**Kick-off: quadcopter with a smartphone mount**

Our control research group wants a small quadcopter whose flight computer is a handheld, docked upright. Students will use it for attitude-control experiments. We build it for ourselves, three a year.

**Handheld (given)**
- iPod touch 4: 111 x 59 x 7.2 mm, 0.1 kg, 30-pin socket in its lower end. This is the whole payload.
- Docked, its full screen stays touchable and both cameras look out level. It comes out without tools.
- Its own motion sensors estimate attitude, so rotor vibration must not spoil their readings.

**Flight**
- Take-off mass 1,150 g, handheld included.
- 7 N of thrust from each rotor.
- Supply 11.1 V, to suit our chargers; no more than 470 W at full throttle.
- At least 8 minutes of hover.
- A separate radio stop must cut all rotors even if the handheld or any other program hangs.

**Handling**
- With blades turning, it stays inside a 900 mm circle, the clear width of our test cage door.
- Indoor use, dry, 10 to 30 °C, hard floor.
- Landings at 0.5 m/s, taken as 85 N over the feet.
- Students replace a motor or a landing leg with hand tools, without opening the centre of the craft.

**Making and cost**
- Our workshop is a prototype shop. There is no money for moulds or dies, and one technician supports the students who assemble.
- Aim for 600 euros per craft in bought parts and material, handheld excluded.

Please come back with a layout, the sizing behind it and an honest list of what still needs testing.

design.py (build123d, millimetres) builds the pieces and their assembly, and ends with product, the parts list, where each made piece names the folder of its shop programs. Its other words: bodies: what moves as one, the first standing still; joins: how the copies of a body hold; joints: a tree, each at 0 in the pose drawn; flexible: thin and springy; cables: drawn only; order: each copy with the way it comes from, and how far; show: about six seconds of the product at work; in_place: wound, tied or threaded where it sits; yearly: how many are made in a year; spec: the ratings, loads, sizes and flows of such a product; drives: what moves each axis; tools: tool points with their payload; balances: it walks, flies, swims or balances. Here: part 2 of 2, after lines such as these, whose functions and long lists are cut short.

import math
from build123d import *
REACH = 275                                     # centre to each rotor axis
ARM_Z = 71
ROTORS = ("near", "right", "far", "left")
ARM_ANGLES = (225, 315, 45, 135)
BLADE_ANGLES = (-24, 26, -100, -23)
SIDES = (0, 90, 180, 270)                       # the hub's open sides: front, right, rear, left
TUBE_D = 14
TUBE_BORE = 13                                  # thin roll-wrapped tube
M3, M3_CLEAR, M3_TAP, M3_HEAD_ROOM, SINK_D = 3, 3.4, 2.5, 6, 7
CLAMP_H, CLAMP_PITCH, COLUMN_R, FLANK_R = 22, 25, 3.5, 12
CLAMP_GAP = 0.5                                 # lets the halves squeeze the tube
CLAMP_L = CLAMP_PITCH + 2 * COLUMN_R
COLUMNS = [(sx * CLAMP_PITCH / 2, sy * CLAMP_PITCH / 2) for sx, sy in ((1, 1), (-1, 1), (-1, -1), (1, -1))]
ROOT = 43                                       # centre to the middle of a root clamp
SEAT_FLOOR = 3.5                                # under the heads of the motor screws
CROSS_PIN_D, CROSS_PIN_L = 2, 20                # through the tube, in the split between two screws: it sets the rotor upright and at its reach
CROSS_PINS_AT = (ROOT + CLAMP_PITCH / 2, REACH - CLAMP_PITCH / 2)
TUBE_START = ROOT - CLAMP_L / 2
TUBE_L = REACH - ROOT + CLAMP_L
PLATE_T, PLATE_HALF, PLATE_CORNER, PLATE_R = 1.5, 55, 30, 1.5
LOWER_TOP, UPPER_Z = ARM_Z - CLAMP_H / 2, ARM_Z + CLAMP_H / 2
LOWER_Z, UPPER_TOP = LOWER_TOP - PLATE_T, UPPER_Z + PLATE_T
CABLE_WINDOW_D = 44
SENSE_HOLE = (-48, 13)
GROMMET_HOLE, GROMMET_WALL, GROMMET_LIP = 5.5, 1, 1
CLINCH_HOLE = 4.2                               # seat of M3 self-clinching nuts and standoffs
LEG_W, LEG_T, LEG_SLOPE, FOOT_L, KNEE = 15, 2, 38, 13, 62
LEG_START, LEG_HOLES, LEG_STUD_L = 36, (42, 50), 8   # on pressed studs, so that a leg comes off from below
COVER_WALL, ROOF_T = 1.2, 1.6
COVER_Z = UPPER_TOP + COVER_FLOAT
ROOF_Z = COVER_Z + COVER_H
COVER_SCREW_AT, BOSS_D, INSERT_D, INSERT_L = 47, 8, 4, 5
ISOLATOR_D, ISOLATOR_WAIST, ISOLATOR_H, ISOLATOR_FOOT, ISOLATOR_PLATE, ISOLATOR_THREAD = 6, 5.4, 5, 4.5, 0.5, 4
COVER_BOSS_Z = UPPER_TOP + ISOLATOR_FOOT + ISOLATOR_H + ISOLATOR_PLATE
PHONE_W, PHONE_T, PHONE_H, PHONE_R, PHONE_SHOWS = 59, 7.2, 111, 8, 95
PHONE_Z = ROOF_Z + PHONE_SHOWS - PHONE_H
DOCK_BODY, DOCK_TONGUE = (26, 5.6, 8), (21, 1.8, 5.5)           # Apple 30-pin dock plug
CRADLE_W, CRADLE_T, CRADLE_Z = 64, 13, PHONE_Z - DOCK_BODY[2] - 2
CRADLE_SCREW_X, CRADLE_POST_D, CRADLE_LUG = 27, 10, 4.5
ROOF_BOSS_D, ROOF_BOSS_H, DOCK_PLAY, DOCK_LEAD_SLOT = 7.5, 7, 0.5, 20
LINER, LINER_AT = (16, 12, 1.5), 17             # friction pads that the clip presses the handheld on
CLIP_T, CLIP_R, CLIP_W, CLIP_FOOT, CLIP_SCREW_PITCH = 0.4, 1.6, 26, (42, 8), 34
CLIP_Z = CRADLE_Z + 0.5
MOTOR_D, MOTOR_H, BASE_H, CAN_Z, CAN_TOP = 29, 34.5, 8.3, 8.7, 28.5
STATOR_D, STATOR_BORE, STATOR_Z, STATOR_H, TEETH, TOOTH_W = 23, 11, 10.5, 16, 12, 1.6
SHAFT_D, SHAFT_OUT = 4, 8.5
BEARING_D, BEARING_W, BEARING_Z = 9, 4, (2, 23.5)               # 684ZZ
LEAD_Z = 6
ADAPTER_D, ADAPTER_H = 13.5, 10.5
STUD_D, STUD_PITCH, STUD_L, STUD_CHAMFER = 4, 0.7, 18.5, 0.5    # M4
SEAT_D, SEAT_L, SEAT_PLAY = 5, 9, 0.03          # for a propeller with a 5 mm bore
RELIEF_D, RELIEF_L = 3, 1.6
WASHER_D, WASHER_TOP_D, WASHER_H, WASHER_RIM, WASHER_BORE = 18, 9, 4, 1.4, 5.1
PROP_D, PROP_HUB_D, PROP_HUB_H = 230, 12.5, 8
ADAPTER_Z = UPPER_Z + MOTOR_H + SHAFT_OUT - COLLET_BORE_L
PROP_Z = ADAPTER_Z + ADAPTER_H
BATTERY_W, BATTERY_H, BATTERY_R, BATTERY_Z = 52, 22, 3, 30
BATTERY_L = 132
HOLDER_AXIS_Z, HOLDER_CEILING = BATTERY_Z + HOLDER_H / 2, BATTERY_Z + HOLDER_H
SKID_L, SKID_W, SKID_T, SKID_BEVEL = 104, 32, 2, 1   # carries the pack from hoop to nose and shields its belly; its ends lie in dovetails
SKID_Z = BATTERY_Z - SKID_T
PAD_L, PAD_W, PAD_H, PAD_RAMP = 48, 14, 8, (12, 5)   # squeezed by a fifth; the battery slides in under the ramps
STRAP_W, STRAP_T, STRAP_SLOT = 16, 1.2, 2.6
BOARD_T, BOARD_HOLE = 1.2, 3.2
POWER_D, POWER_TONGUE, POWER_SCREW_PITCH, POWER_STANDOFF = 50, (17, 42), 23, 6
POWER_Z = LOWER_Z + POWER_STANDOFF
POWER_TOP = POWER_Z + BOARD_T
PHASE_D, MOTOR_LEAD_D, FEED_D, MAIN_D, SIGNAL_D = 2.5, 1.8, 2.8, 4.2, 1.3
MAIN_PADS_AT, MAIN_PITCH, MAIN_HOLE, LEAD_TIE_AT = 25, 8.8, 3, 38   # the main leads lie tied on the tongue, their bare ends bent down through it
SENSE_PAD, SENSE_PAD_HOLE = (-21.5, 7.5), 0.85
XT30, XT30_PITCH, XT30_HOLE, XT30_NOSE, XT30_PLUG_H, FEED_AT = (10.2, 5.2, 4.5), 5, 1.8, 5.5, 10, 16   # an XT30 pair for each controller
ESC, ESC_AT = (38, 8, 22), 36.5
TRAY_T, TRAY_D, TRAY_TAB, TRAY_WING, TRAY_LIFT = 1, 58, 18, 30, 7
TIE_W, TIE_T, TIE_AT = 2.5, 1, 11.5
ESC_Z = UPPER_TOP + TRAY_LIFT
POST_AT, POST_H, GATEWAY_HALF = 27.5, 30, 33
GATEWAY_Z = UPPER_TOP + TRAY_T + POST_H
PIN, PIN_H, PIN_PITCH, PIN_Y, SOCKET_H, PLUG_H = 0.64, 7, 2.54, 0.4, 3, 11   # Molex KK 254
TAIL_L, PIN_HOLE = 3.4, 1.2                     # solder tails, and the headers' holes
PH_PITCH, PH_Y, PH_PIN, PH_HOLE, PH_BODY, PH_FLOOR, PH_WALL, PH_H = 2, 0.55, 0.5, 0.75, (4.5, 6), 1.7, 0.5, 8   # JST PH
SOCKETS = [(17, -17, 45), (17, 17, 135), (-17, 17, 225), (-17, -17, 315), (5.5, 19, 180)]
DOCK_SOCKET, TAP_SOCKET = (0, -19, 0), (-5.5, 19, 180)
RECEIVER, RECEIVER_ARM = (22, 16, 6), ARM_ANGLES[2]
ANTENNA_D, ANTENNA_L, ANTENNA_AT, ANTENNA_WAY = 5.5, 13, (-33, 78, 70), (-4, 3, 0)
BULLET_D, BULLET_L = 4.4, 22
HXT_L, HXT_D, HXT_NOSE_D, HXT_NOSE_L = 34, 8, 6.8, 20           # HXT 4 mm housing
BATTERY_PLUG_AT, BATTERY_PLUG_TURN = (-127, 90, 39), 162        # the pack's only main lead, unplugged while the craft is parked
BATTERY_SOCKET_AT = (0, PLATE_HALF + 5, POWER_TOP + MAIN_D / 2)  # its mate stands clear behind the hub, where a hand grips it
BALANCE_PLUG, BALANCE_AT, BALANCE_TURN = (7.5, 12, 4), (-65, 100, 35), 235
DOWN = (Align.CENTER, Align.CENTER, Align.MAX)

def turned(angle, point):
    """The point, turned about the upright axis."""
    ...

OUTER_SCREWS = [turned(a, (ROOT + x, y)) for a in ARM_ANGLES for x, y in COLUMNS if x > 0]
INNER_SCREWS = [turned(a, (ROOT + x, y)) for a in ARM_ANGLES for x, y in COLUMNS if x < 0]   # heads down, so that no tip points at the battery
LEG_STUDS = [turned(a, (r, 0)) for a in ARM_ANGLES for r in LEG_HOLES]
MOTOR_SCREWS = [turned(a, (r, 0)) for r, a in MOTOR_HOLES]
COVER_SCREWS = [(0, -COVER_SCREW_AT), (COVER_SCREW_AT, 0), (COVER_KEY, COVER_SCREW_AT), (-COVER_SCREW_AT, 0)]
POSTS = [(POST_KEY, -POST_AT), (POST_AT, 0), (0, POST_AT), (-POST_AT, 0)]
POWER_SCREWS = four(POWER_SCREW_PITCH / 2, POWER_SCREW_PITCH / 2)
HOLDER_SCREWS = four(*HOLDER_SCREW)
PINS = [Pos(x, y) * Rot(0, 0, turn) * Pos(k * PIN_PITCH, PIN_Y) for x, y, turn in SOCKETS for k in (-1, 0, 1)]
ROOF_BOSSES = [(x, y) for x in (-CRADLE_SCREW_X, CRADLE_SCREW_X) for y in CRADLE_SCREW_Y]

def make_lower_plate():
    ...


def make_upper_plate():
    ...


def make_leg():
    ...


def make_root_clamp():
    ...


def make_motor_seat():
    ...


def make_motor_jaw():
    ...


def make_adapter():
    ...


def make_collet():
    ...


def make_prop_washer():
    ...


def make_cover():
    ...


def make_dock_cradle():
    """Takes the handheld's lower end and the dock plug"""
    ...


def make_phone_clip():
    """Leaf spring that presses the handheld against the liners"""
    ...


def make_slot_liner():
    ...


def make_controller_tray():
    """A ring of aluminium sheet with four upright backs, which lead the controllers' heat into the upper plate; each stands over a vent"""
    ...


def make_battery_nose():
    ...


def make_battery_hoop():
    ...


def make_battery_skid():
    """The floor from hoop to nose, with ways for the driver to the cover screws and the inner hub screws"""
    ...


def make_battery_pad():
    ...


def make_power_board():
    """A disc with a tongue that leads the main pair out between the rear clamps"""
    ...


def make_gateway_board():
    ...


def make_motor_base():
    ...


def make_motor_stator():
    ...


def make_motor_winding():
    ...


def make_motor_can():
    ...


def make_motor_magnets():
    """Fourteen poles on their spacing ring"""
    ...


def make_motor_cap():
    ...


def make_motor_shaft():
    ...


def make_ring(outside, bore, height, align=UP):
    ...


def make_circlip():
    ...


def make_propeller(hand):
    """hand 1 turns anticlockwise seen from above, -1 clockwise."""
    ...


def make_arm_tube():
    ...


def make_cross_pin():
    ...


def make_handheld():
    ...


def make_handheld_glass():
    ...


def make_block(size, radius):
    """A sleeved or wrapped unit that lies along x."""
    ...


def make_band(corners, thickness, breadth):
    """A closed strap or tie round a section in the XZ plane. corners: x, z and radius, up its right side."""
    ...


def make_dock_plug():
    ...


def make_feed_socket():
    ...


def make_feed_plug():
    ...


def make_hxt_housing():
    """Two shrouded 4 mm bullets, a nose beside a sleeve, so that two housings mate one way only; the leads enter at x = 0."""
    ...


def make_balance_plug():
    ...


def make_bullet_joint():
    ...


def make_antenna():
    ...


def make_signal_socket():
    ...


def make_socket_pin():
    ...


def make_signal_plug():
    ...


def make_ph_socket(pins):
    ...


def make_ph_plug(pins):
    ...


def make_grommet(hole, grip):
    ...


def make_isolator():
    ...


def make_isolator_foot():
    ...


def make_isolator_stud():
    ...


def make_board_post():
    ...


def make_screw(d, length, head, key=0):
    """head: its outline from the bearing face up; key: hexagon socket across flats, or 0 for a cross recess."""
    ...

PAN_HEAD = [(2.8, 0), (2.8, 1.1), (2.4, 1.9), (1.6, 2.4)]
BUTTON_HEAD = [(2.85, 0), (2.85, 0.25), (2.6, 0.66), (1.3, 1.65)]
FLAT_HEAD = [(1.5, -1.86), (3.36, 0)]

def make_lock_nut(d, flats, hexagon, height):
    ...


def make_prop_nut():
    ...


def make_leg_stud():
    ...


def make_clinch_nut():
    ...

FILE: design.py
# ================================================================ Wiring
def bent(corners, radius):
    """A lead from corner to corner, rounded at each: its points, with their directions."""
    points = [Vector(p) for p in corners]
    ways = [(b - a).normalized() for a, b in zip(points, points[1:])]
    run = [(points[0], ways[0])]
    for corner, before, after in zip(points[1:], ways, ways[1:]):
        half = math.radians(before.get_angle(after)) / 2
        middle = corner + (after - before).normalized() * radius * (1 / math.cos(half) - 1)
        run += [(corner - before * radius * math.tan(half), before), (middle, (before + after).normalized()), (corner + after * radius * math.tan(half), after)]
    run.append((points[-1], ways[-1]))
    return run


def hanging(first_way, through, last_way):
    """A lead that hangs free through its points."""
    points = [Vector(p) for p in through]
    chords = [(b - a).normalized() for a, b in zip(points, points[1:])]
    ways = [Vector(first_way), *(a + b for a, b in zip(chords, chords[1:])), Vector(last_way)]
    return [(p, way.normalized()) for p, way in zip(points, ways)]


def cable(d, finish, run, angle=0):
    return {"d": d, "finish": finish, "through": [["frame", [round(v, 2) for v in turned(angle, tuple(p))], [round(v, 3) for v in turned(angle, tuple(way))]] for p, way in run]}


def side_by_side(blue, joint, way, black):
    """Three like loops, one joint's thickness apart."""
    aside = lambda p, k: (p[0], p[1] + k, p[2])
    return [([aside(p, k * 0.7) for p in blue], aside(joint, k), way, [aside(p, k * 0.6) for p in black]) for k in (-BULLET_D - 1.5, 0, BULLET_D + 1.5)]


# The loops at each arm's end, in the arm's frame: points of the blue wire, middle and direction of the bullet joint, points of the black lead
LOOPS = [
    [([(304, -3, 68), (320, -6, 61), (335, -2, 54), (345, 10, 53)], (346, 34, 59), (-2, 10, 3), [(332, 49, 67), (317, 33, 72), (309, 14, 78), (303, 2, 84)]),
     ([(305, -2, 74), (321, -6, 72), (335, -3, 70)], (344, 19, 70), (1, 10, 2), [(339, 40, 74), (325, 42, 77), (313, 29, 81), (306, 12, 85)]),
     ([(304, -1, 70), (318, -7, 66), (331, -5, 62), (338, 7, 62)], (337, 31, 66), (-1, 10, 2), [(329, 51, 71), (317, 50, 75), (308, 33, 79), (303, 13, 83)])],
    side_by_side([(302, 0, 66), (316, 0, 54), (333, 0, 44), (348, 0, 42), (359, 0, 49)], (361, 0, 70), (-2, 0, 10), [(348, 0, 91), (330, 0, 98), (312, 0, 101), (300, 0, 93)]),
    [([(303, -5, 66), (314, -14, 52), (326, -21, 41), (339, -20, 38)], (347, -6, 52), (0, 7, 7), [(339, 6, 71), (323, 4, 81), (305, -1, 87)]),
     ([(303, -4, 70), (314, -18, 64), (323, -30, 60), (335, -34, 57), (344, -29, 58)], (344, -12, 65), (-2, 9, 5), [(332, 3, 78), (319, 3, 84), (304, 1, 88)]),
     ([(303, -1, 67), (315, -13, 58), (327, -25, 53), (340, -29, 50), (351, -24, 51)], (353, -6, 59), (-1, 9, 5), [(341, 11, 73), (322, 7, 82), (305, 4, 87)])],
    side_by_side([(300, 0, 66), (306, 0, 54), (313, 0, 42), (323, 0, 35)], (342, 0, 37), (10, 0, 3), [(358, 0, 50), (347, 0, 61), (325, 0, 72), (308, 0, 83)])]
# Each phase: height at the controller, where it dives through the deck, its place in the tube (y, z: over or under the cross pins), its place at the motor
PHASES = [(ESC_Z + 11.5, 13, (-1.4, -2.4), -2.2), (ESC_Z + 5.5, 19, (0, 2.4), 0), (ESC_Z + 8.5, 16, (1.4, -2.4), 2.2)]
BLUE, RED, BLACK, YELLOW = "#1f8fe6 plastic", "#d9432f plastic", "black rubber", "#e0b828 plastic"
SERVO_LEAD, DOCK_LEAD = (YELLOW, RED, BLACK), (YELLOW, BLUE, BLACK)   # pulse, 5 V, ground; receive, send, ground
OUT, INWARD, AFT = (1, 0, 0), (-1, 0, 0), (0, 1, 0)
PLUG_TOP, ESC_END, ESC_LEADS = GATEWAY_Z + BOARD_T + SOCKET_H + PLUG_H, ESC[0] / 2, ESC_AT + 2
FOLD_LOW, FOLD_HIGH = GATEWAY_Z + 7, ROOF_Z - 6   # the dock's lead lies in folds, so that the cover lifts off far enough to unplug it
DOCK_LOOP = [(0, PHONE_Z - DOCK_BODY[2]), (0, FOLD_LOW), (-11, FOLD_LOW), (-11, FOLD_HIGH), (-36, FOLD_HIGH), (-36, FOLD_LOW), (-27.3, FOLD_LOW), (-27.3, PLUG_TOP + 10)]
SIGNAL_OUT = (ESC_END - 3, -ESC_AT - 1)         # where a controller's signal lead leaves it
KK, PH = (PIN_PITCH, PIN_Y, SOCKET_H + PIN_H), (PH_PITCH, PH_Y, PH_H)   # a plug's pitch, its row of pins, and the height at which its cores end


def into_socket(socket, series, colours, corners):
    """A signal lead whose cores run side by side and go down into their plug, each to its pin; None is an empty way."""
    (*at, turn), (pitch, row, height) = socket, series
    x, y, _ = Vector(at) + turned(turn, (0, row))
    cores = []
    for pin, colour in enumerate(colours):
        if colour:
            to_pin = Vector(turned(turn, ((pin - (len(colours) - 1) / 2) * pitch, 0)))
            aside = to_pin if all(colours) else Vector()
            path = [Vector(p) + aside for p in corners] + [Vector(x, y, z) + to_pin for z in (corners[-1][2], GATEWAY_Z + BOARD_T + height)]
            cores.append(cable(SIGNAL_D, colour, bent(path, 4.2)))
    return cores


# Rails and leads
#   11.1 V, 42 A at full throttle and 56 A peak: battery, its one 12 AWG pair, red HXT plug and socket (the disconnect, behind the hub), 12 AWG pair,
#     power board, then a 20 A fuse, an XT30 pair and a 16 AWG pair to each 20 A controller; like all flight packs it has no protection chip or
#     main fuse, which would drop the craft: the controllers cut off at low voltage
#   Phases, 14 A peak: controller, three blue 18 AWG wires inside the arm, bullet joints, the motor's black leads; no brake, no encoder (back-voltage commutation)
#   5 V, 2 A: regulator of the front controller, its signal lead, gateway; from there the receiver
#   Stop: the four throttle pulses pass AND gates on the gateway, which are open only while the receiver's run line is high and the program
#     retriggers a 0.1 s timer; so the pilot's switch, a lost link, a pulled lead or a hung program stops the motors without the program's help
#   3.7 V: the handheld runs on its own cell
#   Signals: a three-wire lead from the gateway to each controller and to the receiver (KK 254), and to the dock plug (PH; 3.3 V serial, the handheld's sensors)
#   Battery voltage: 10 k on the power board (1.3 mA at most), yellow lead with a two-pin PH plug, gateway and its alarm
#   Charging: off the craft, through the same red plug and the four balance wires
cables = []
for angle, loops in zip(ARM_ANGLES, LOOPS):
    for (z, dive, (dy, dz), lead_y), (blue, joint, way, black) in zip(PHASES, loops):
        half = Vector(way).normalized() * BULLET_L / 2
        deck = [turned(-ARM_ANGLES[0], p) for p in ((-ESC_END, -ESC_LEADS, z), (-ESC_LEADS, -ESC_LEADS, z))]
        mouth = (REACH + CLAMP_L / 2 - 2, dy, ARM_Z + dz)
        inside = bent([*deck, (dive, 0, z), (dive, dy, ARM_Z + dz), mouth], 8)
        cables.append(cable(PHASE_D, BLUE, inside[:-1] + hanging(OUT, [mouth, *blue, Vector(joint) - half], way), angle))
        slot, coil = (REACH + MOTOR_D / 2 + 1, lead_y, UPPER_Z + LEAD_Z), (REACH + STATOR_D / 2 - 1.4, lead_y, UPPER_Z + LEAD_Z)
        cables.append(cable(MOTOR_LEAD_D, BLACK, hanging(way, [Vector(joint) + half, *black, slot], INWARD) + [(coil, INWARD)], angle))
for socket, side in zip(SOCKETS, SIDES):
    for x, z, colour in ((XT30_PITCH / 2, ESC_Z + 15.5, RED), (-XT30_PITCH / 2, ESC_Z + 19, BLACK)):
        cables.append(cable(FEED_D, colour, bent([(ESC_END, -ESC_LEADS, z), (ESC_END + 9, -ESC_LEADS, z), (ESC_END + 9, -FEED_AT, z), (x, -FEED_AT, z),
                                                  (x, -FEED_AT, POWER_TOP + XT30[2] + XT30_PLUG_H)], 8.8), side))
    cables += into_socket(socket, KK, SERVO_LEAD, [turned(side, p) for p in ((*SIGNAL_OUT, ESC_Z + ESC[2]), (*SIGNAL_OUT, GATEWAY_Z + 3), (23, -31, PLUG_TOP + 5))])
for pole, colour in ((1, RED), (-1, BLACK)):    # from the power board to the battery socket
    on_tongue = [(pole * MAIN_PITCH / 2, y, BATTERY_SOCKET_AT[2]) for y in (MAIN_PADS_AT, POWER_TONGUE[1])]
    cables.append(cable(MAIN_D, colour, hanging(AFT, [*on_tongue, Vector(BATTERY_SOCKET_AT) + (pole * HXT_D / 2, 0, 0)], AFT)))
for y, colour, points in ((4, RED, [(-15, BATTERY_L / 2, 42), (-17, 80, 42), (-28, 91, 41), (-44, 89, 40), (-61, 79, 40), (-83, 71, 39), (-106, 77, 39)]),
                          (-4, BLACK, [(-10, BATTERY_L / 2, 42), (-11, 82, 42), (-20, 97, 41), (-35, 103, 40), (-53, 99, 40), (-76, 88, 40), (-101, 87, 39)])):
    cables.append(cable(MAIN_D, colour, hanging(AFT, [*points, Vector(BATTERY_PLUG_AT) + turned(BATTERY_PLUG_TURN, (0, y, 0))], turned(BATTERY_PLUG_TURN, OUT))))
for k, colour in enumerate((YELLOW, RED, BLACK, BLACK)):
    points = [(1.5 * k - 23, BATTERY_L / 2, 48), (1.5 * k - 23, 90, 49), (k - 30, 109 + k, 46), (-44, 115 + 1.5 * k, 41), (-57 - k, 109 + 1.5 * k, 37)]
    cables.append(cable(SIGNAL_D, colour, hanging(AFT, [*points, Vector(BALANCE_AT) + turned(BALANCE_TURN, (0, 3.75 - 2.5 * k, 0))], turned(BALANCE_TURN, OUT))))
cables += [
    cable(SIGNAL_D, BLACK, bent([turned(RECEIVER_ARM, (ROOT - RECEIVER[0] / 2, 4, UPPER_TOP + 4.5)), (8.5, 14.5, UPPER_TOP + 4.5), (8.5, 14.5, ARM_Z + 6), (7, 40, ARM_Z + 6),
                                 (-20, 68, ARM_Z + 6), Vector(ANTENNA_AT) - ANTENNA_WAY, ANTENNA_AT], 4.2)),
    *into_socket(DOCK_SOCKET, PH, DOCK_LEAD, [(0, y, z) for y, z in DOCK_LOOP]),
    *into_socket(SOCKETS[4], KK, SERVO_LEAD, [turned(RECEIVER_ARM, p) for p in ((ROOT + 6, 0, UPPER_TOP + RECEIVER[2]), (ROOT + 6, 0, GATEWAY_Z), (ROOT - 5, 8, PLUG_TOP + 7))]),
    *into_socket(TAP_SOCKET, PH, (YELLOW, None), [(*SENSE_PAD, POWER_TOP), (*SENSE_PAD, ARM_Z + 4), (-33, 1, ARM_Z + 4), (-40, 8, LOWER_TOP), (*SENSE_HOLE, LOWER_TOP),
                                                  (*SENSE_HOLE, ESC_Z + 6), (-43, 14, GATEWAY_Z), (-31, 27, PLUG_TOP + 7)])]

if __name__ == "__main__":
    FLIP = Rot(180, 0, 0)
    arms = [Rot(0, 0, a) for a in ARM_ANGLES]
    roots = [arm * Pos(ROOT, 0, ARM_Z) for arm in arms]
    ends = [arm * Pos(REACH, 0, ARM_Z) for arm in arms]
    motors = [arm * Pos(REACH, 0, UPPER_Z) for arm in arms]
    rotors = [Pos(*turned(a, (REACH, 0))) * Rot(0, 0, b) for a, b in zip(ARM_ANGLES, BLADE_ANGLES)]
    bells = [rotor * Pos(0, 0, UPPER_Z) for rotor in rotors]
    sides = [Rot(0, 0, s) for s in SIDES]
    *sockets, dock_socket, tap_socket = [Pos(x, y, GATEWAY_Z + BOARD_T) * Rot(0, 0, a) for x, y, a in (*SOCKETS, DOCK_SOCKET, TAP_SOCKET)]
    feeds = [side * Pos(0, -FEED_AT, POWER_TOP) for side in sides]
    sunk = SINK_D / 2 - FLAT_HEAD[-1][0]        # how far a countersunk head lies below its face
    boss_z = ROOF_Z - ROOF_T - ROOF_BOSS_H

    leg, tube, root_clamp, seat, jaw = make_leg(), make_arm_tube(), make_root_clamp(), make_motor_seat(), make_motor_jaw()
    base, stator, winding = make_motor_base(), make_motor_stator(), make_motor_winding()
    can, magnets, cap, shaft, circlip = make_motor_can(), make_motor_magnets(), make_motor_cap(), make_motor_shaft(), make_circlip()
    outer_ring, inner_ring = make_ring(BEARING_D, 5.7, BEARING_W), make_ring(5.6, SHAFT_D, BEARING_W)
    adapter, collet, washer, clockwise, anticlockwise = make_adapter(), make_collet(), make_prop_washer(), make_propeller(-1), make_propeller(1)
    liner, post, bullet, cross_pin = make_slot_liner(), make_board_post(), make_bullet_joint(), make_cross_pin()
    controller, feed_socket, feed_plug, hxt_housing = make_block(ESC, 1.5), make_feed_socket(), make_feed_plug(), make_hxt_housing()
    tie = make_band([((ESC[1] + TRAY_T) / 2, z, 0.1) for z in (0, ESC[2])], TIE_T, TIE_W)
    lead_tie = make_band([(POWER_TONGUE[0] / 2, 0, 0.1), (POWER_TONGUE[0] / 2, BOARD_T, 0.1), (MAIN_PITCH / 2 + 1.5, BOARD_T + MAIN_D, MAIN_D / 2)], TIE_T, TIE_W)
    strap = make_band([(SKID_W / 2, SKID_Z, 0.1), (BATTERY_W / 2, BATTERY_Z, BATTERY_R), (BATTERY_W / 2, LOWER_TOP, 0.1)], STRAP_T, STRAP_W)
    signal_socket, signal_plug = make_signal_socket(), make_signal_plug()
    hub_screw, clamp_screw, clip_screw = make_screw(M3, 30, PAN_HEAD), make_screw(M3, 25, PAN_HEAD), make_screw(2.9, 6.5, PAN_HEAD)
    screw_5, screw_6, screw_8 = (make_screw(M3, length, BUTTON_HEAD, 2) for length in (5, 6, 8))
    holder_screw, cradle_screw = (make_screw(M3, length, FLAT_HEAD, 2) for length in (8, 10))
    lock_nut, prop_nut, clinch_nut = make_lock_nut(M3, 5.5, 2.4, 4), make_prop_nut(), make_clinch_nut()
    stud, socket_pin = make_leg_stud(), make_socket_pin()
    isolator, isolator_foot, isolator_stud = make_isolator(), make_isolator_foot(), make_isolator_stud()
    insert, standoff = make_ring(INSERT_D, M3, INSERT_L, DOWN), make_ring(CLINCH_HOLE, M3, POWER_STANDOFF)

    assembly = Compound(children=[
        Pos(0, 0, LOWER_Z) * make_lower_plate(),  # Lower plate-1
        Pos(0, 0, UPPER_Z) * make_upper_plate(),  # Upper plate-1
        *[arm * leg for arm in arms],  # Leg
        *[root * side * root_clamp for side in (FLIP, Rot(0, 0, 0)) for root in roots],  # Root clamp
        *[arm * Pos(TUBE_START, 0, ARM_Z) * tube for arm in arms],  # Arm tube
        *[arm * Pos(r, CROSS_PIN_L / 2, ARM_Z) * Rot(90, 0, 0) * cross_pin for arm in arms for r in CROSS_PINS_AT],  # Cross pin
        *[end * seat for end in ends],  # Motor seat
        *[end * FLIP * jaw for end in ends],  # Motor jaw
        *[motor * base for motor in motors],  # Motor base
        *[motor * stator for motor in motors],  # Motor stator
        *[motor * winding for motor in motors],  # Motor winding
        *[motor * Pos(0, 0, z) * outer_ring for motor in motors for z in BEARING_Z],  # Bearing outer ring
        *[bell * Pos(0, 0, z) * inner_ring for bell in bells for z in BEARING_Z],  # Bearing inner ring
        *[bell * can for bell in bells],  # Motor can
        *[bell * magnets for bell in bells],  # Motor magnets
        *[bell * cap for bell in bells],  # Motor cap
        *[bell * shaft for bell in bells],  # Motor shaft
        *[bell * Pos(0, 0, BEARING_Z[0] - 0.6) * circlip for bell in bells],  # Motor circlip
        *[rotor * Pos(0, 0, ADAPTER_Z) * adapter for rotor in rotors],  # Propeller adapter
        *[rotor * Pos(0, 0, ADAPTER_Z) * collet for rotor in rotors],  # Propeller collet
        *[rotor * Pos(0, 0, PROP_Z) * clockwise for rotor in rotors[0::2]],  # Clockwise propeller
        *[rotor * Pos(0, 0, PROP_Z) * anticlockwise for rotor in rotors[1::2]],  # Anticlockwise propeller
        *[rotor * Pos(0, 0, PROP_Z + PROP_HUB_H) * washer for rotor in rotors],  # Propeller washer
        *[rotor * Pos(0, 0, PROP_Z + PROP_HUB_H + WASHER_H) * prop_nut for rotor in rotors],  # Propeller nut
        Pos(0, 0, COVER_Z) * make_cover(),  # Cover-1
        Pos(0, 0, CRADLE_Z) * make_dock_cradle(),  # Dock cradle-1
        make_phone_clip(),  # Phone clip-1
        *[Pos(x, -PHONE_T / 2, PHONE_Z + LINER[1] / 2 + 1) * Rot(90, 0, 0) * liner for x in (-LINER_AT, LINER_AT)],  # Slot liner
        Pos(0, 0, PHONE_Z) * make_dock_plug(),  # Dock plug-1
        Pos(0, 0, PHONE_Z) * make_handheld(),  # Handheld-1
        Pos(0, 0, PHONE_Z) * make_handheld_glass(),  # Handheld glass-1
        Pos(0, 0, BATTERY_Z) * Rot(0, 0, 90) * make_block((BATTERY_L, BATTERY_W, BATTERY_H), BATTERY_R),  # Battery-1
        make_battery_nose(),  # Battery nose-1
        Rot(0, 0, 180) * make_battery_hoop(),  # Battery hoop-1
        make_battery_skid(),  # Battery skid-1
        Plane((-PAD_W / 2, 0, LOWER_Z), x_dir=(0, 1, 0), z_dir=(1, 0, 0)).location * make_battery_pad(),  # Battery pad-1
        strap,  # Battery strap-1
        Pos(0, 0, POWER_Z) * make_power_board(),  # Power board-1
        Pos(0, LEAD_TIE_AT, POWER_Z) * lead_tie,  # Lead tie-1
        *[feed * feed_socket for feed in feeds],  # Feed socket
        *[feed * Pos(0, 0, XT30[2]) * feed_plug for feed in feeds],  # Feed plug
        Pos(*BATTERY_SOCKET_AT) * Rot(0, 0, 90) * hxt_housing,  # Battery socket-1
        Pos(*BATTERY_PLUG_AT) * Rot(0, 0, BATTERY_PLUG_TURN) * hxt_housing,  # Battery plug-1
        Pos(*BALANCE_AT) * Rot(0, 0, BALANCE_TURN) * make_balance_plug(),  # Balance plug-1
        Pos(0, 0, UPPER_TOP) * make_controller_tray(),  # Controller tray-1
        *[side * Pos(0, -ESC_AT, ESC_Z) * controller for side in sides],  # Speed controller
        *[side * Pos(x, TRAY_T / 2 - ESC_AT, ESC_Z) * Rot(0, 0, 90) * tie for side in sides for x in (-TIE_AT, TIE_AT)],  # Cable tie
        *[Pos(x, y, UPPER_TOP + TRAY_T) * post for x, y in POSTS],  # Board post
        Pos(0, 0, GATEWAY_Z) * make_gateway_board(),  # Gateway board-1
        *[place * signal_socket for place in sockets],  # Signal socket
        *[Pos(0, 0, GATEWAY_Z + BOARD_T - TAIL_L) * place * socket_pin for place in PINS],  # Socket pin
        *[place * Pos(0, 0, SOCKET_H) * signal_plug for place in sockets],  # Signal plug
        dock_socket * make_ph_socket(3),  # Serial socket-1
        dock_socket * make_ph_plug(3),  # Serial plug-1
        tap_socket * make_ph_socket(2),  # Tap socket-1
        tap_socket * make_ph_plug(2),  # Tap plug-1
        *[arm * Plane(joint, z_dir=way).location * bullet for arm, loops in zip(arms, LOOPS) for _, joint, way, _ in loops],  # Bullet joint
        Rot(0, 0, RECEIVER_ARM) * Pos(ROOT, 0, UPPER_TOP) * make_block(RECEIVER, 1),  # Safety receiver-1
        Plane(ANTENNA_AT, z_dir=ANTENNA_WAY).location * make_antenna(),  # Antenna-1
        *[Pos(x, y, UPPER_TOP) * hub_screw for x, y in OUTER_SCREWS],  # Hub screw
        *[Pos(x, y, LOWER_Z) * FLIP * hub_screw for x, y in INNER_SCREWS],  # Hub screw
        *[Pos(x, y, LOWER_Z) * FLIP * clinch_nut for x, y in OUTER_SCREWS],  # Hub nut
        *[Pos(x, y, UPPER_TOP) * clinch_nut for x, y in INNER_SCREWS],  # Hub nut
        *[Pos(x, y, LOWER_TOP) * FLIP * stud for x, y in LEG_STUDS],  # Leg stud
        *[Pos(x, y, LOWER_Z - LEG_T) * FLIP * lock_nut for x, y in LEG_STUDS],  # Leg nut
        *[end * Pos(x, y, CLAMP_H / 2) * clamp_screw for end in ends for x, y in COLUMNS],  # Clamp screw
        *[motor * Pos(x, y, -SEAT_FLOOR) * FLIP * screw_8 for motor in motors for x, y in MOTOR_SCREWS],  # Motor screw
        *[Pos(x, y, LOWER_TOP) * clinch_nut for x, y in HOLDER_SCREWS],  # Clinch nut
        *[Pos(x, y, UPPER_Z) * FLIP * clinch_nut for x, y in POSTS],  # Clinch nut
        *[Pos(x, y, HOLDER_CEILING + sunk) * FLIP * holder_screw for x, y in HOLDER_SCREWS],  # Holder screw
        *[Pos(x, y, LOWER_Z) * standoff for x, y in POWER_SCREWS],  # Standoff
        *[Pos(x, y, POWER_TOP) * screw_6 for x, y in POWER_SCREWS],  # Board screw
        *[Pos(x, y, GATEWAY_Z + BOARD_T) * screw_6 for x, y in POSTS],  # Gateway screw
        *[Pos(x, y, UPPER_TOP) * isolator_foot for x, y in COVER_SCREWS],  # Isolator foot
        *[Pos(x, y, UPPER_TOP + ISOLATOR_FOOT) * isolator for x, y in COVER_SCREWS],  # Cover isolator
        *[Pos(x, y, COVER_BOSS_Z) * isolator_stud for x, y in COVER_SCREWS],  # Isolator stud
        Pos(*SENSE_HOLE, UPPER_Z) * make_grommet(GROMMET_HOLE, PLATE_T),  # Cable grommet-1
        Pos(0, 0, UPPER_Z) * make_grommet(CABLE_WINDOW_D, PLATE_T + TRAY_T),  # Window grommet-1
        *[Pos(x, y, COVER_BOSS_Z) * FLIP * insert for x, y in COVER_SCREWS],  # Insert
        *[Pos(x, y, boss_z) * FLIP * insert for x, y in ROOF_BOSSES],  # Insert
        *[Pos(x, y, UPPER_Z) * FLIP * screw_5 for x, y in COVER_SCREWS],  # Cover screw
        *[Pos(x, y, boss_z - CRADLE_LUG + sunk) * FLIP * cradle_screw for x, y in ROOF_BOSSES],  # Cradle screw
        *[Pos(x, CRADLE_T / 2 + CLIP_T, CLIP_Z + CLIP_FOOT[1] / 2) * Rot(-90, 0, 0) * clip_screw for x in (-CLIP_SCREW_PITCH / 2, CLIP_SCREW_PITCH / 2)],  # Clip screw
    ])


# ================================================================ The product
def copies(name, first, last=None):
    return [f"{name}-{k}" for k in range(first, (last or first) + 1)]


def bought(name, finish, material, grams, **more):
    return {"bought": name, "finish": finish, "material": material, "grams": grams, **more}


def tapped(start, end, male=False):
    return {"male": male, "d": M3, "pitch": 0.5, "from": list(start), "to": list(end)}


def put(names, way, travel=30):
    return {"put": names, "from": list(way), "travel": travel}


def stator_parts(k):
    return [f"Motor {part}-{k}" for part in ("base", "stator", "winding")] + copies("Bearing outer ring", 2 * k - 1, 2 * k)


def bell_parts(k):
    return [f"Motor {part}-{k}" for part in ("can", "magnets", "cap", "shaft", "circlip")] + copies("Bearing inner ring", 2 * k - 1, 2 * k)


MOTOR = "brushless outrunner motor 2216, 900 rpm/V, 11.1 V, 14 A"
HANDHELD = "iPod touch 4 handheld with gyroscope, accelerometer and its own cell"
ISOLATOR = "soft silicone vibration bobbin 6 x 10, 30 Shore A, 6 N/mm, M3 stud and M3 thread"
SOCKET = "Molex KK 254 header, 3 pins"
PROPELLERS = ["Clockwise propeller-1", "Anticlockwise propeller-1", "Clockwise propeller-2", "Anticlockwise propeller-2"]
HANDS = (-1, 1, -1, 1)
FULL_THRUST = 7                                 # newtons a rotor: twice the weight in all
LANDING = 85                                    # newtons on the four legs, at 0.5 m/s
ABOVE, BELOW, BEHIND = (0, 0, 1), (0, 0, -1), (0, 1, 0)
EACH = range(1, len(ROTORS) + 1)


def spin(*turns):
    return {"move": {f"{name} rotor": hand * 360 * n for name, hand, n in zip(ROTORS, HANDS, turns)}, "seconds": 1.2, "steady": True}


product = {
    "name": "Quadcopter with an upright handheld as flight computer",
    "yearly": 3,
    "pieces": {
        "Lower plate": {"folder": "lower_plate", "material": "aluminium 5052-H32", "finish": "aluminium"},
        "Upper plate": {"folder": "upper_plate", "material": "aluminium 5052-H32", "finish": "aluminium"},
        "Leg": {"folder": "leg", "material": "aluminium 7075-T6", "finish": "aluminium"},
        "Root clamp": {"folder": "root_clamp", "material": "acetal (POM)", "finish": "black plastic"},
        "Motor seat": {"folder": "motor_seat", "material": "acetal (POM)", "finish": "black plastic"},
        "Motor jaw": {"folder": "motor_jaw", "material": "acetal (POM)", "finish": "black plastic",
                      "threads": [tapped((x, y, CLAMP_GAP / 2), (x, y, CLAMP_H / 2)) for x, y in COLUMNS]},
        "Propeller adapter": {"folder": "propeller_adapter", "material": "aluminium 7075-T6", "finish": "aluminium"},
        "Propeller collet": {"folder": "propeller_collet", "material": "aluminium 7075-T6", "finish": "aluminium",
                             "threads": [{"male": True, "d": STUD_D, "pitch": STUD_PITCH, "from": [0, 0, ADAPTER_H + STUD_L], "to": [0, 0, ADAPTER_H + SEAT_L + RELIEF_L]}]},
        "Propeller washer": {"folder": "propeller_washer", "material": "aluminium 7075-T6", "finish": "aluminium"},
        "Cover": {"folder": "cover", "material": "ABS", "finish": "#26282d plastic"},
        "Dock cradle": {"folder": "dock_cradle", "material": "ABS", "finish": "#26282d plastic"},
        "Phone clip": {"folder": "phone_clip", "material": "stainless spring steel 301", "finish": "stainless steel", "flexible": True},
        "Slot liner": {"folder": "slot_liner", "material": "rubber EPDM", "finish": "black rubber"},
        "Controller tray": {"folder": "controller_tray", "material": "aluminium 5052-H32", "finish": "aluminium"},
        "Battery nose": {"folder": "battery_nose", "material": "ABS", "finish": "white plastic"},
        "Battery hoop": {"folder": "battery_hoop", "material": "ABS", "finish": "white plastic"},
        "Battery skid": {"folder": "battery_skid", "material": "ABS", "finish": "white plastic"},
        "Battery pad": {"folder": "battery_pad", "material": "foam", "finish": "black rubber"},
        "Power board": {"folder": "power_board", "material": "FR4", "finish": "green"},
        "Gateway board": {"folder": "gateway_board", "material": "FR4", "finish": "green"},
        "Arm tube": bought(f"carbon fibre tube {TUBE_D} x {TUBE_BORE}, cut {TUBE_L:g} long and cross-drilled in line", "#35332f plastic", "carbon fibre", 8.7),
        "Motor base": bought(MOTOR, "aluminium", "aluminium", 9, threads=[tapped((x, y, 0), (x, y, 5)) for x, y in MOTOR_SCREWS]),
        "Motor stator": bought(MOTOR, "steel", "electrical steel", 16),
        "Motor winding": bought(MOTOR, "copper", "copper", 10),
        "Bearing outer ring": bought(MOTOR, "steel", "bearing steel", 0.7),
        "Bearing inner ring": bought(MOTOR, "steel", "bearing steel", 0.3),
        "Motor can": bought(MOTOR, "#0c0c0d paint", "steel", 13),
        "Motor magnets": bought(MOTOR, "nickel", "neodymium", 11),
        "Motor cap": bought(MOTOR, "aluminium", "aluminium", 4.5),
        "Motor shaft": bought(MOTOR, "steel", "stainless steel", 4),
        "Motor circlip": bought(MOTOR, "blackened steel", "spring steel", 0.1),
        "Clockwise propeller": bought("propeller 230 x 114 mm, clockwise, 5 mm bore", "#6a665e plastic", "PA6-GF30", 10),
        "Anticlockwise propeller": bought("propeller 230 x 114 mm, anticlockwise, 5 mm bore", "#6a665e plastic", "PA6-GF30", 10),
        "Handheld": bought(HANDHELD, "chrome", "stainless steel", 86),
        "Handheld glass": bought(HANDHELD, "#121a26 paint", "glass", 15),
        "Dock plug": bought("30-pin dock plug with serial lead", "white plastic", "PC", 4),
        "Battery": bought("lithium polymer battery 3S 11.1 V 2650 mAh 30C", "#1b86dc plastic", "pouch cells", 225),
        "Battery strap": bought("hook-and-loop strap 16 x 220", "black fabric", "webbing", 3, flexible=True),
        "Battery socket": bought("HXT 4 mm shrouded socket 80 A", "#e8503c plastic", "PA6", 6),
        "Battery plug": bought("HXT 4 mm shrouded plug 80 A, on the battery's lead", "#e8503c plastic", "PA6", 6),
        "Feed socket": bought("XT30UPB-F socket 15 A, 30 A peak", "yellow plastic", "PA6", 1),
        "Feed plug": bought("XT30U-M plug 15 A, 30 A peak", "yellow plastic", "PA6", 1),
        "Balance plug": bought("JST XH plug, 4 pins", "white plastic", "PA6", 0.5),
        "Speed controller": bought("brushless speed controller 20 A, 3S, with low-voltage cut-off and 5 V 2 A regulator", "#8a1c1c plastic", "sleeved board", 15),
        "Bullet joint": bought("3.5 mm bullet connector pair in heat-shrink sleeve", "black rubber", "brass", 1.2),
        "Cable tie": bought("cable tie 2.5 x 100", "black plastic", "PA6", 0.2, flexible=True),
        "Lead tie": bought("cable tie 2.5 x 100", "black plastic", "PA6", 0.2, flexible=True),
        "Safety receiver": bought("2.4 GHz radio receiver 5 V with a fail-safe switch output (high: run)", "#303034 plastic", "sleeved board", 3),
        "Antenna": bought("2.4 GHz sleeve antenna on a coaxial lead", "#303034 plastic", "brass", 1),
        "Signal socket": bought(SOCKET, "white plastic", "PA6", 0.2),
        "Socket pin": bought(SOCKET, "nickel", "brass", 0.05),
        "Signal plug": bought("Molex KK 254 plug, 3 pins", "white plastic", "PA6", 0.4),
        "Serial socket": bought("JST PH header, 3 pins", "white plastic", "PA6", 0.2),
        "Serial plug": bought("JST PH plug, 3 pins", "white plastic", "PA6", 0.2),
        "Tap socket": bought("JST PH header, 2 pins", "white plastic", "PA6", 0.15),
        "Tap plug": bought("JST PH plug, 2 pins", "white plastic", "PA6", 0.15),
        "Board post": bought("nylon standoff M3 x 30, male and female", "black plastic", "PA6", 0.9,
                             threads=[tapped((0, 0, 0), (0, 0, -6), male=True), tapped((0, 0, POST_H), (0, 0, POST_H - 7))]),
        "Cover isolator": bought(ISOLATOR, "black rubber", "silicone", 0.15),
        "Isolator foot": bought(ISOLATOR, "nickel", "brass", 0.8, threads=[tapped((0, 0, 0), (0, 0, ISOLATOR_THREAD))]),
        "Isolator stud": bought(ISOLATOR, "nickel", "brass", 0.35, threads=[tapped((0, 0, 0), (0, 0, ISOLATOR_THREAD), male=True)]),

        "Cable grommet": bought(f"silicone grommet for a {GROMMET_HOLE} mm hole", "black rubber", "silicone", 0.1),
        "Window grommet": bought(f"silicone grommet for a {CABLE_WINDOW_D} mm hole", "black rubber", "silicone", 1),
        "Cross pin": {"bought": f"ISO2338 {CROSS_PIN_D}x{CROSS_PIN_L}"},
        "Hub screw": {"bought": "ISO7045 M3x30"},       # 0.12 N m over the drag of its nylon locking patch, since it squeezes the thin tube
        "Clamp screw": {"bought": "ISO7045 M3x25"},     # 0.12 N m, 13 MPa under its head; the acetal thread locks it
        "Leg stud": {"bought": f"STUD M3x{LEG_STUD_L}"},
        "Cover screw": {"bought": "ISO7380 M3x5"},      # with thread locker
        "Motor screw": {"bought": "ISO7380 M3x8"},      # 0.12 N m, since its head bears on acetal; with thread locker
        "Holder screw": {"bought": "ISO10642 M3x8"},    # with a nylon locking patch
        "Board screw": {"bought": "ISO7380 M3x6"},      # with a nylon locking patch
        "Gateway screw": {"bought": "ISO7380 M3x6"},    # the nylon post locks it
        "Cradle screw": {"bought": "ISO10642 M3x10"},   # with a nylon locking patch
        "Clip screw": {"bought": "TAPPING 2.9x6.5"},
        "Hub nut": {"bought": "CLINCH M3"},
        "Leg nut": {"bought": "ISO10511 M3"},
        "Propeller nut": {"bought": "ISO4032 M4"},      # runs down freely, since nothing holds the open collet; 1 N m on a dry cone; with low-strength thread locker
        "Clinch nut": {"bought": "CLINCH M3"},
        "Standoff": {"bought": "STANDOFF M3x6"},
        "Insert": {"bought": "INSERT M3x5"},
    },
    "bodies": {"frame": ["Lower plate-1"],
               **{f"{name} rotor": bell_parts(k) + [PROPELLERS[k - 1]] + [f"Propeller {part}-{k}" for part in ("collet", "adapter", "washer", "nut")]
                  for k, name in zip(EACH, ROTORS)}},
    "joins": [*[[c, "Lower plate-1", "press"] for c in copies("Clinch nut", 1, 4) + copies("Hub nut", 1, 8) + copies("Standoff", 1, 4) + copies("Leg stud", 1, 8)],
              *[[c, "Upper plate-1", "press"] for c in copies("Clinch nut", 5, 8) + copies("Hub nut", 9, 16)],
              *[[c, "Cover-1", "press"] for c in copies("Insert", 1, 8)],   # melted in with a hot tip
              *[[f"Arm tube-{k}", half, "clamp"] for k in EACH for half in (f"Root clamp-{k}", f"Root clamp-{k + 4}", f"Motor seat-{k}", f"Motor jaw-{k}")],
              *[[c, "Dock cradle-1", "glue"] for c in copies("Slot liner", 1, 2) + ["Dock plug-1"]],
              *[[f"Propeller collet-{k}", f"Motor shaft-{k}", "clamp"] for k in EACH],
              *[[tie, held, "tie"] for k in EACH for tie in copies("Cable tie", 2 * k - 1, 2 * k) for held in (f"Speed controller-{k}", "Controller tray-1")],
              ["Lead tie-1", "Power board-1", "tie"],
              *[[c, "Gateway board-1", "solder"] for c in copies("Socket pin", 1, len(PINS)) + ["Serial socket-1", "Tap socket-1"]],
              *[[c, "Power board-1", "solder"] for c in copies("Feed socket", 1, 4)],
              *[[f"Signal plug-{k // 3 + 1}", f"Socket pin-{k + 1}", "press"] for k in range(len(PINS))],   # sprung contacts that unplug by hand
              *[[f"Feed plug-{k}", f"Feed socket-{k}", "press"] for k in EACH],                             # likewise
              ["Serial plug-1", "Serial socket-1", "press"], ["Tap plug-1", "Tap socket-1", "press"],       # likewise
              ["Battery strap-1", "Battery-1", "tie"], ["Battery strap-1", "Lower plate-1", "tie"],   # drawn tight and shut by hook and loop
              ["Battery pad-1", "Lower plate-1", "glue"], ["Safety receiver-1", "Upper plate-1", "glue"],   # double-sided tape
              ["Handheld-1", "Dock plug-1", "press"]],   # it only plugs in; what holds it is the clip, which presses it on the liners with some 20 N
    "joints": [{"name": f"{name} rotor", "type": "hinge", "on": "frame", "moves": f"{name} rotor", "at": turned(a, (REACH, 0, UPPER_Z + STATOR_Z)), "axis": [0, 0, 1]}
               for name, a in zip(ROTORS, ARM_ANGLES)],
    # 900 rpm/V is 0.0106 N m/A: 0.11 N m at 10.5 A, 0.15 at 14 A, and 10,000 rpm unloaded at 11.1 V
    "drives": [{"joint": f"{name} rotor", "by": [f"Motor stator-{k}", f"Motor magnets-{k}"], "rated": 0.11, "peak": 0.15, "speed": 60000, "brake": False}
               for k, name in zip(EACH, ROTORS)],
    "tools": [{"on": "Dock cradle-1", "at": [0, 0, PHONE_Z + PHONE_H / 2], "payload_kg": 0.1}],
    "balances": True,
    "cables": cables,
    "order": [
        {"put": ["Lower plate-1"]},
        put(copies("Standoff", 1, 4) + copies("Hub nut", 1, 8), BELOW), put(copies("Clinch nut", 1, 4), ABOVE),
        put(copies("Leg stud", 1, 8), ABOVE), put(copies("Leg", 1, 4), BELOW), put(copies("Leg nut", 1, 8), BELOW),
        # all soldering is done on the bench: the feed sockets, the main pair with its socket, and the tap's lead
        {"group": "power", "steps": [{"put": ["Power board-1"]}, put(copies("Feed socket", 1, 4), ABOVE), {"put": ["Lead tie-1"], "in_place": "tied"}]},
        put(["@power"], ABOVE), put(["Battery socket-1"], ABOVE), put(copies("Board screw", 1, 4), ABOVE),
        put(copies("Root clamp", 1, 4), ABOVE),
        *[step for k, angle in zip(EACH, ARM_ANGLES) for step in (
            {"group": f"arm {k}", "steps": [{"put": [f"Arm tube-{k}"]}, put(copies("Cross pin", 2 * k - 1, 2 * k), turned(angle, BEHIND))]}, put([f"@arm {k}"], ABOVE))],
        put(copies("Root clamp", 5, 8), ABOVE),
        {"group": "deck", "steps": [{"put": ["Upper plate-1"]}, put(copies("Clinch nut", 5, 8), BELOW), put(copies("Hub nut", 9, 16) + ["Cable grommet-1"], ABOVE)]},
        put(["@deck"], ABOVE), put(copies("Hub screw", 1, 8), ABOVE, 40), put(copies("Hub screw", 9, 16), BELOW, 40),
        *[step for k in EACH for step in (
            {"group": f"drive {k}", "steps": [{"put": [f"Motor seat-{k}"]}, put(stator_parts(k) + bell_parts(k), ABOVE), put(copies("Motor screw", 4 * k - 3, 4 * k), BELOW)]},
            put([f"@drive {k}"], ABOVE), put([f"Motor jaw-{k}"], BELOW), put(copies("Clamp screw", 4 * k - 3, 4 * k), ABOVE, 40))],
        put(["Controller tray-1"], ABOVE), put(["Window grommet-1"], ABOVE), put(copies("Board post", 1, 4), ABOVE, 40), put(["Safety receiver-1"], ABOVE, 40),
        put(copies("Speed controller", 1, 4), ABOVE, 40), {"put": copies("Cable tie", 1, 8), "in_place": "tied"},   # on heat-sink paste
        put(copies("Feed plug", 1, 4), ABOVE, 40),
        put(copies("Bullet joint", 1, 12), ABOVE),   # their halves are on the leads, and are plugged together once these are through the arms
        {"group": "gateway", "steps": [{"put": ["Gateway board-1"]}, put(["Serial socket-1", "Tap socket-1"], ABOVE),
                                       *[put([f"Signal socket-{k}"] + copies("Socket pin", 3 * k - 2, 3 * k), ABOVE) for k in range(1, len(SOCKETS) + 1)]]},
        put(["@gateway"], ABOVE), put(copies("Gateway screw", 1, 4), ABOVE), put(copies("Signal plug", 1, len(SOCKETS)) + ["Serial plug-1", "Tap plug-1"], ABOVE),
        {"group": "dock", "steps": [{"put": ["Dock cradle-1"]}, put(["Dock plug-1"], ABOVE), put(copies("Slot liner", 1, 2), ABOVE),
                                    put(["Phone clip-1"], BEHIND), put(copies("Clip screw", 1, 2), BEHIND)]},
        {"group": "cover", "steps": [{"put": ["Cover-1"]}, put(copies("Insert", 1, 8), BELOW, 80), put(["@dock"], BELOW, 80), put(copies("Cradle screw", 1, 4), BELOW, 80),
                                     *[put([f"Isolator stud-{k}", f"Cover isolator-{k}", f"Isolator foot-{k}"], BELOW) for k in EACH]]},
        put(["@cover"], ABOVE, 60), put(copies("Cover screw", 1, 4), BELOW, 50),
        {"group": "holder", "steps": [{"put": ["Battery nose-1"]}, put(["Battery skid-1"], BEHIND), put(["Battery hoop-1"], BEHIND)]},
        put(["Battery pad-1"], BELOW, 10), put(["@holder"], BELOW, 10), put(copies("Holder screw", 1, 4), BELOW, 40),
        {"put": ["Battery strap-1"], "in_place": "threaded"},
        put(["Battery-1"], BEHIND, 140), put(["Battery plug-1", "Balance plug-1", "Antenna-1"], BEHIND),   # they come on the leads of battery and receiver
        put(["Handheld-1", "Handheld glass-1"], ABOVE),
        put(copies("Propeller collet", 1, 4), ABOVE), put(copies("Propeller adapter", 1, 4), ABOVE, 40),
        put(PROPELLERS, ABOVE), put(copies("Propeller washer", 1, 4), ABOVE), put(copies("Propeller nut", 1, 4), ABOVE)],
    "show": [spin(1, 1, 1, 1), spin(5, 5, 5, 5), spin(8, 8, 10, 10), spin(13, 11, 15, 13), spin(17, 15, 19, 17)],
    "spec": {"grams": 1150, "volts": 11.1, "watts": 470,
             "loads": [{"on": "Upper plate-1", "newtons": LANDING, "way": BELOW},
                       {"on": "Motor seat-1", "newtons": FULL_THRUST, "way": ABOVE}]},
}
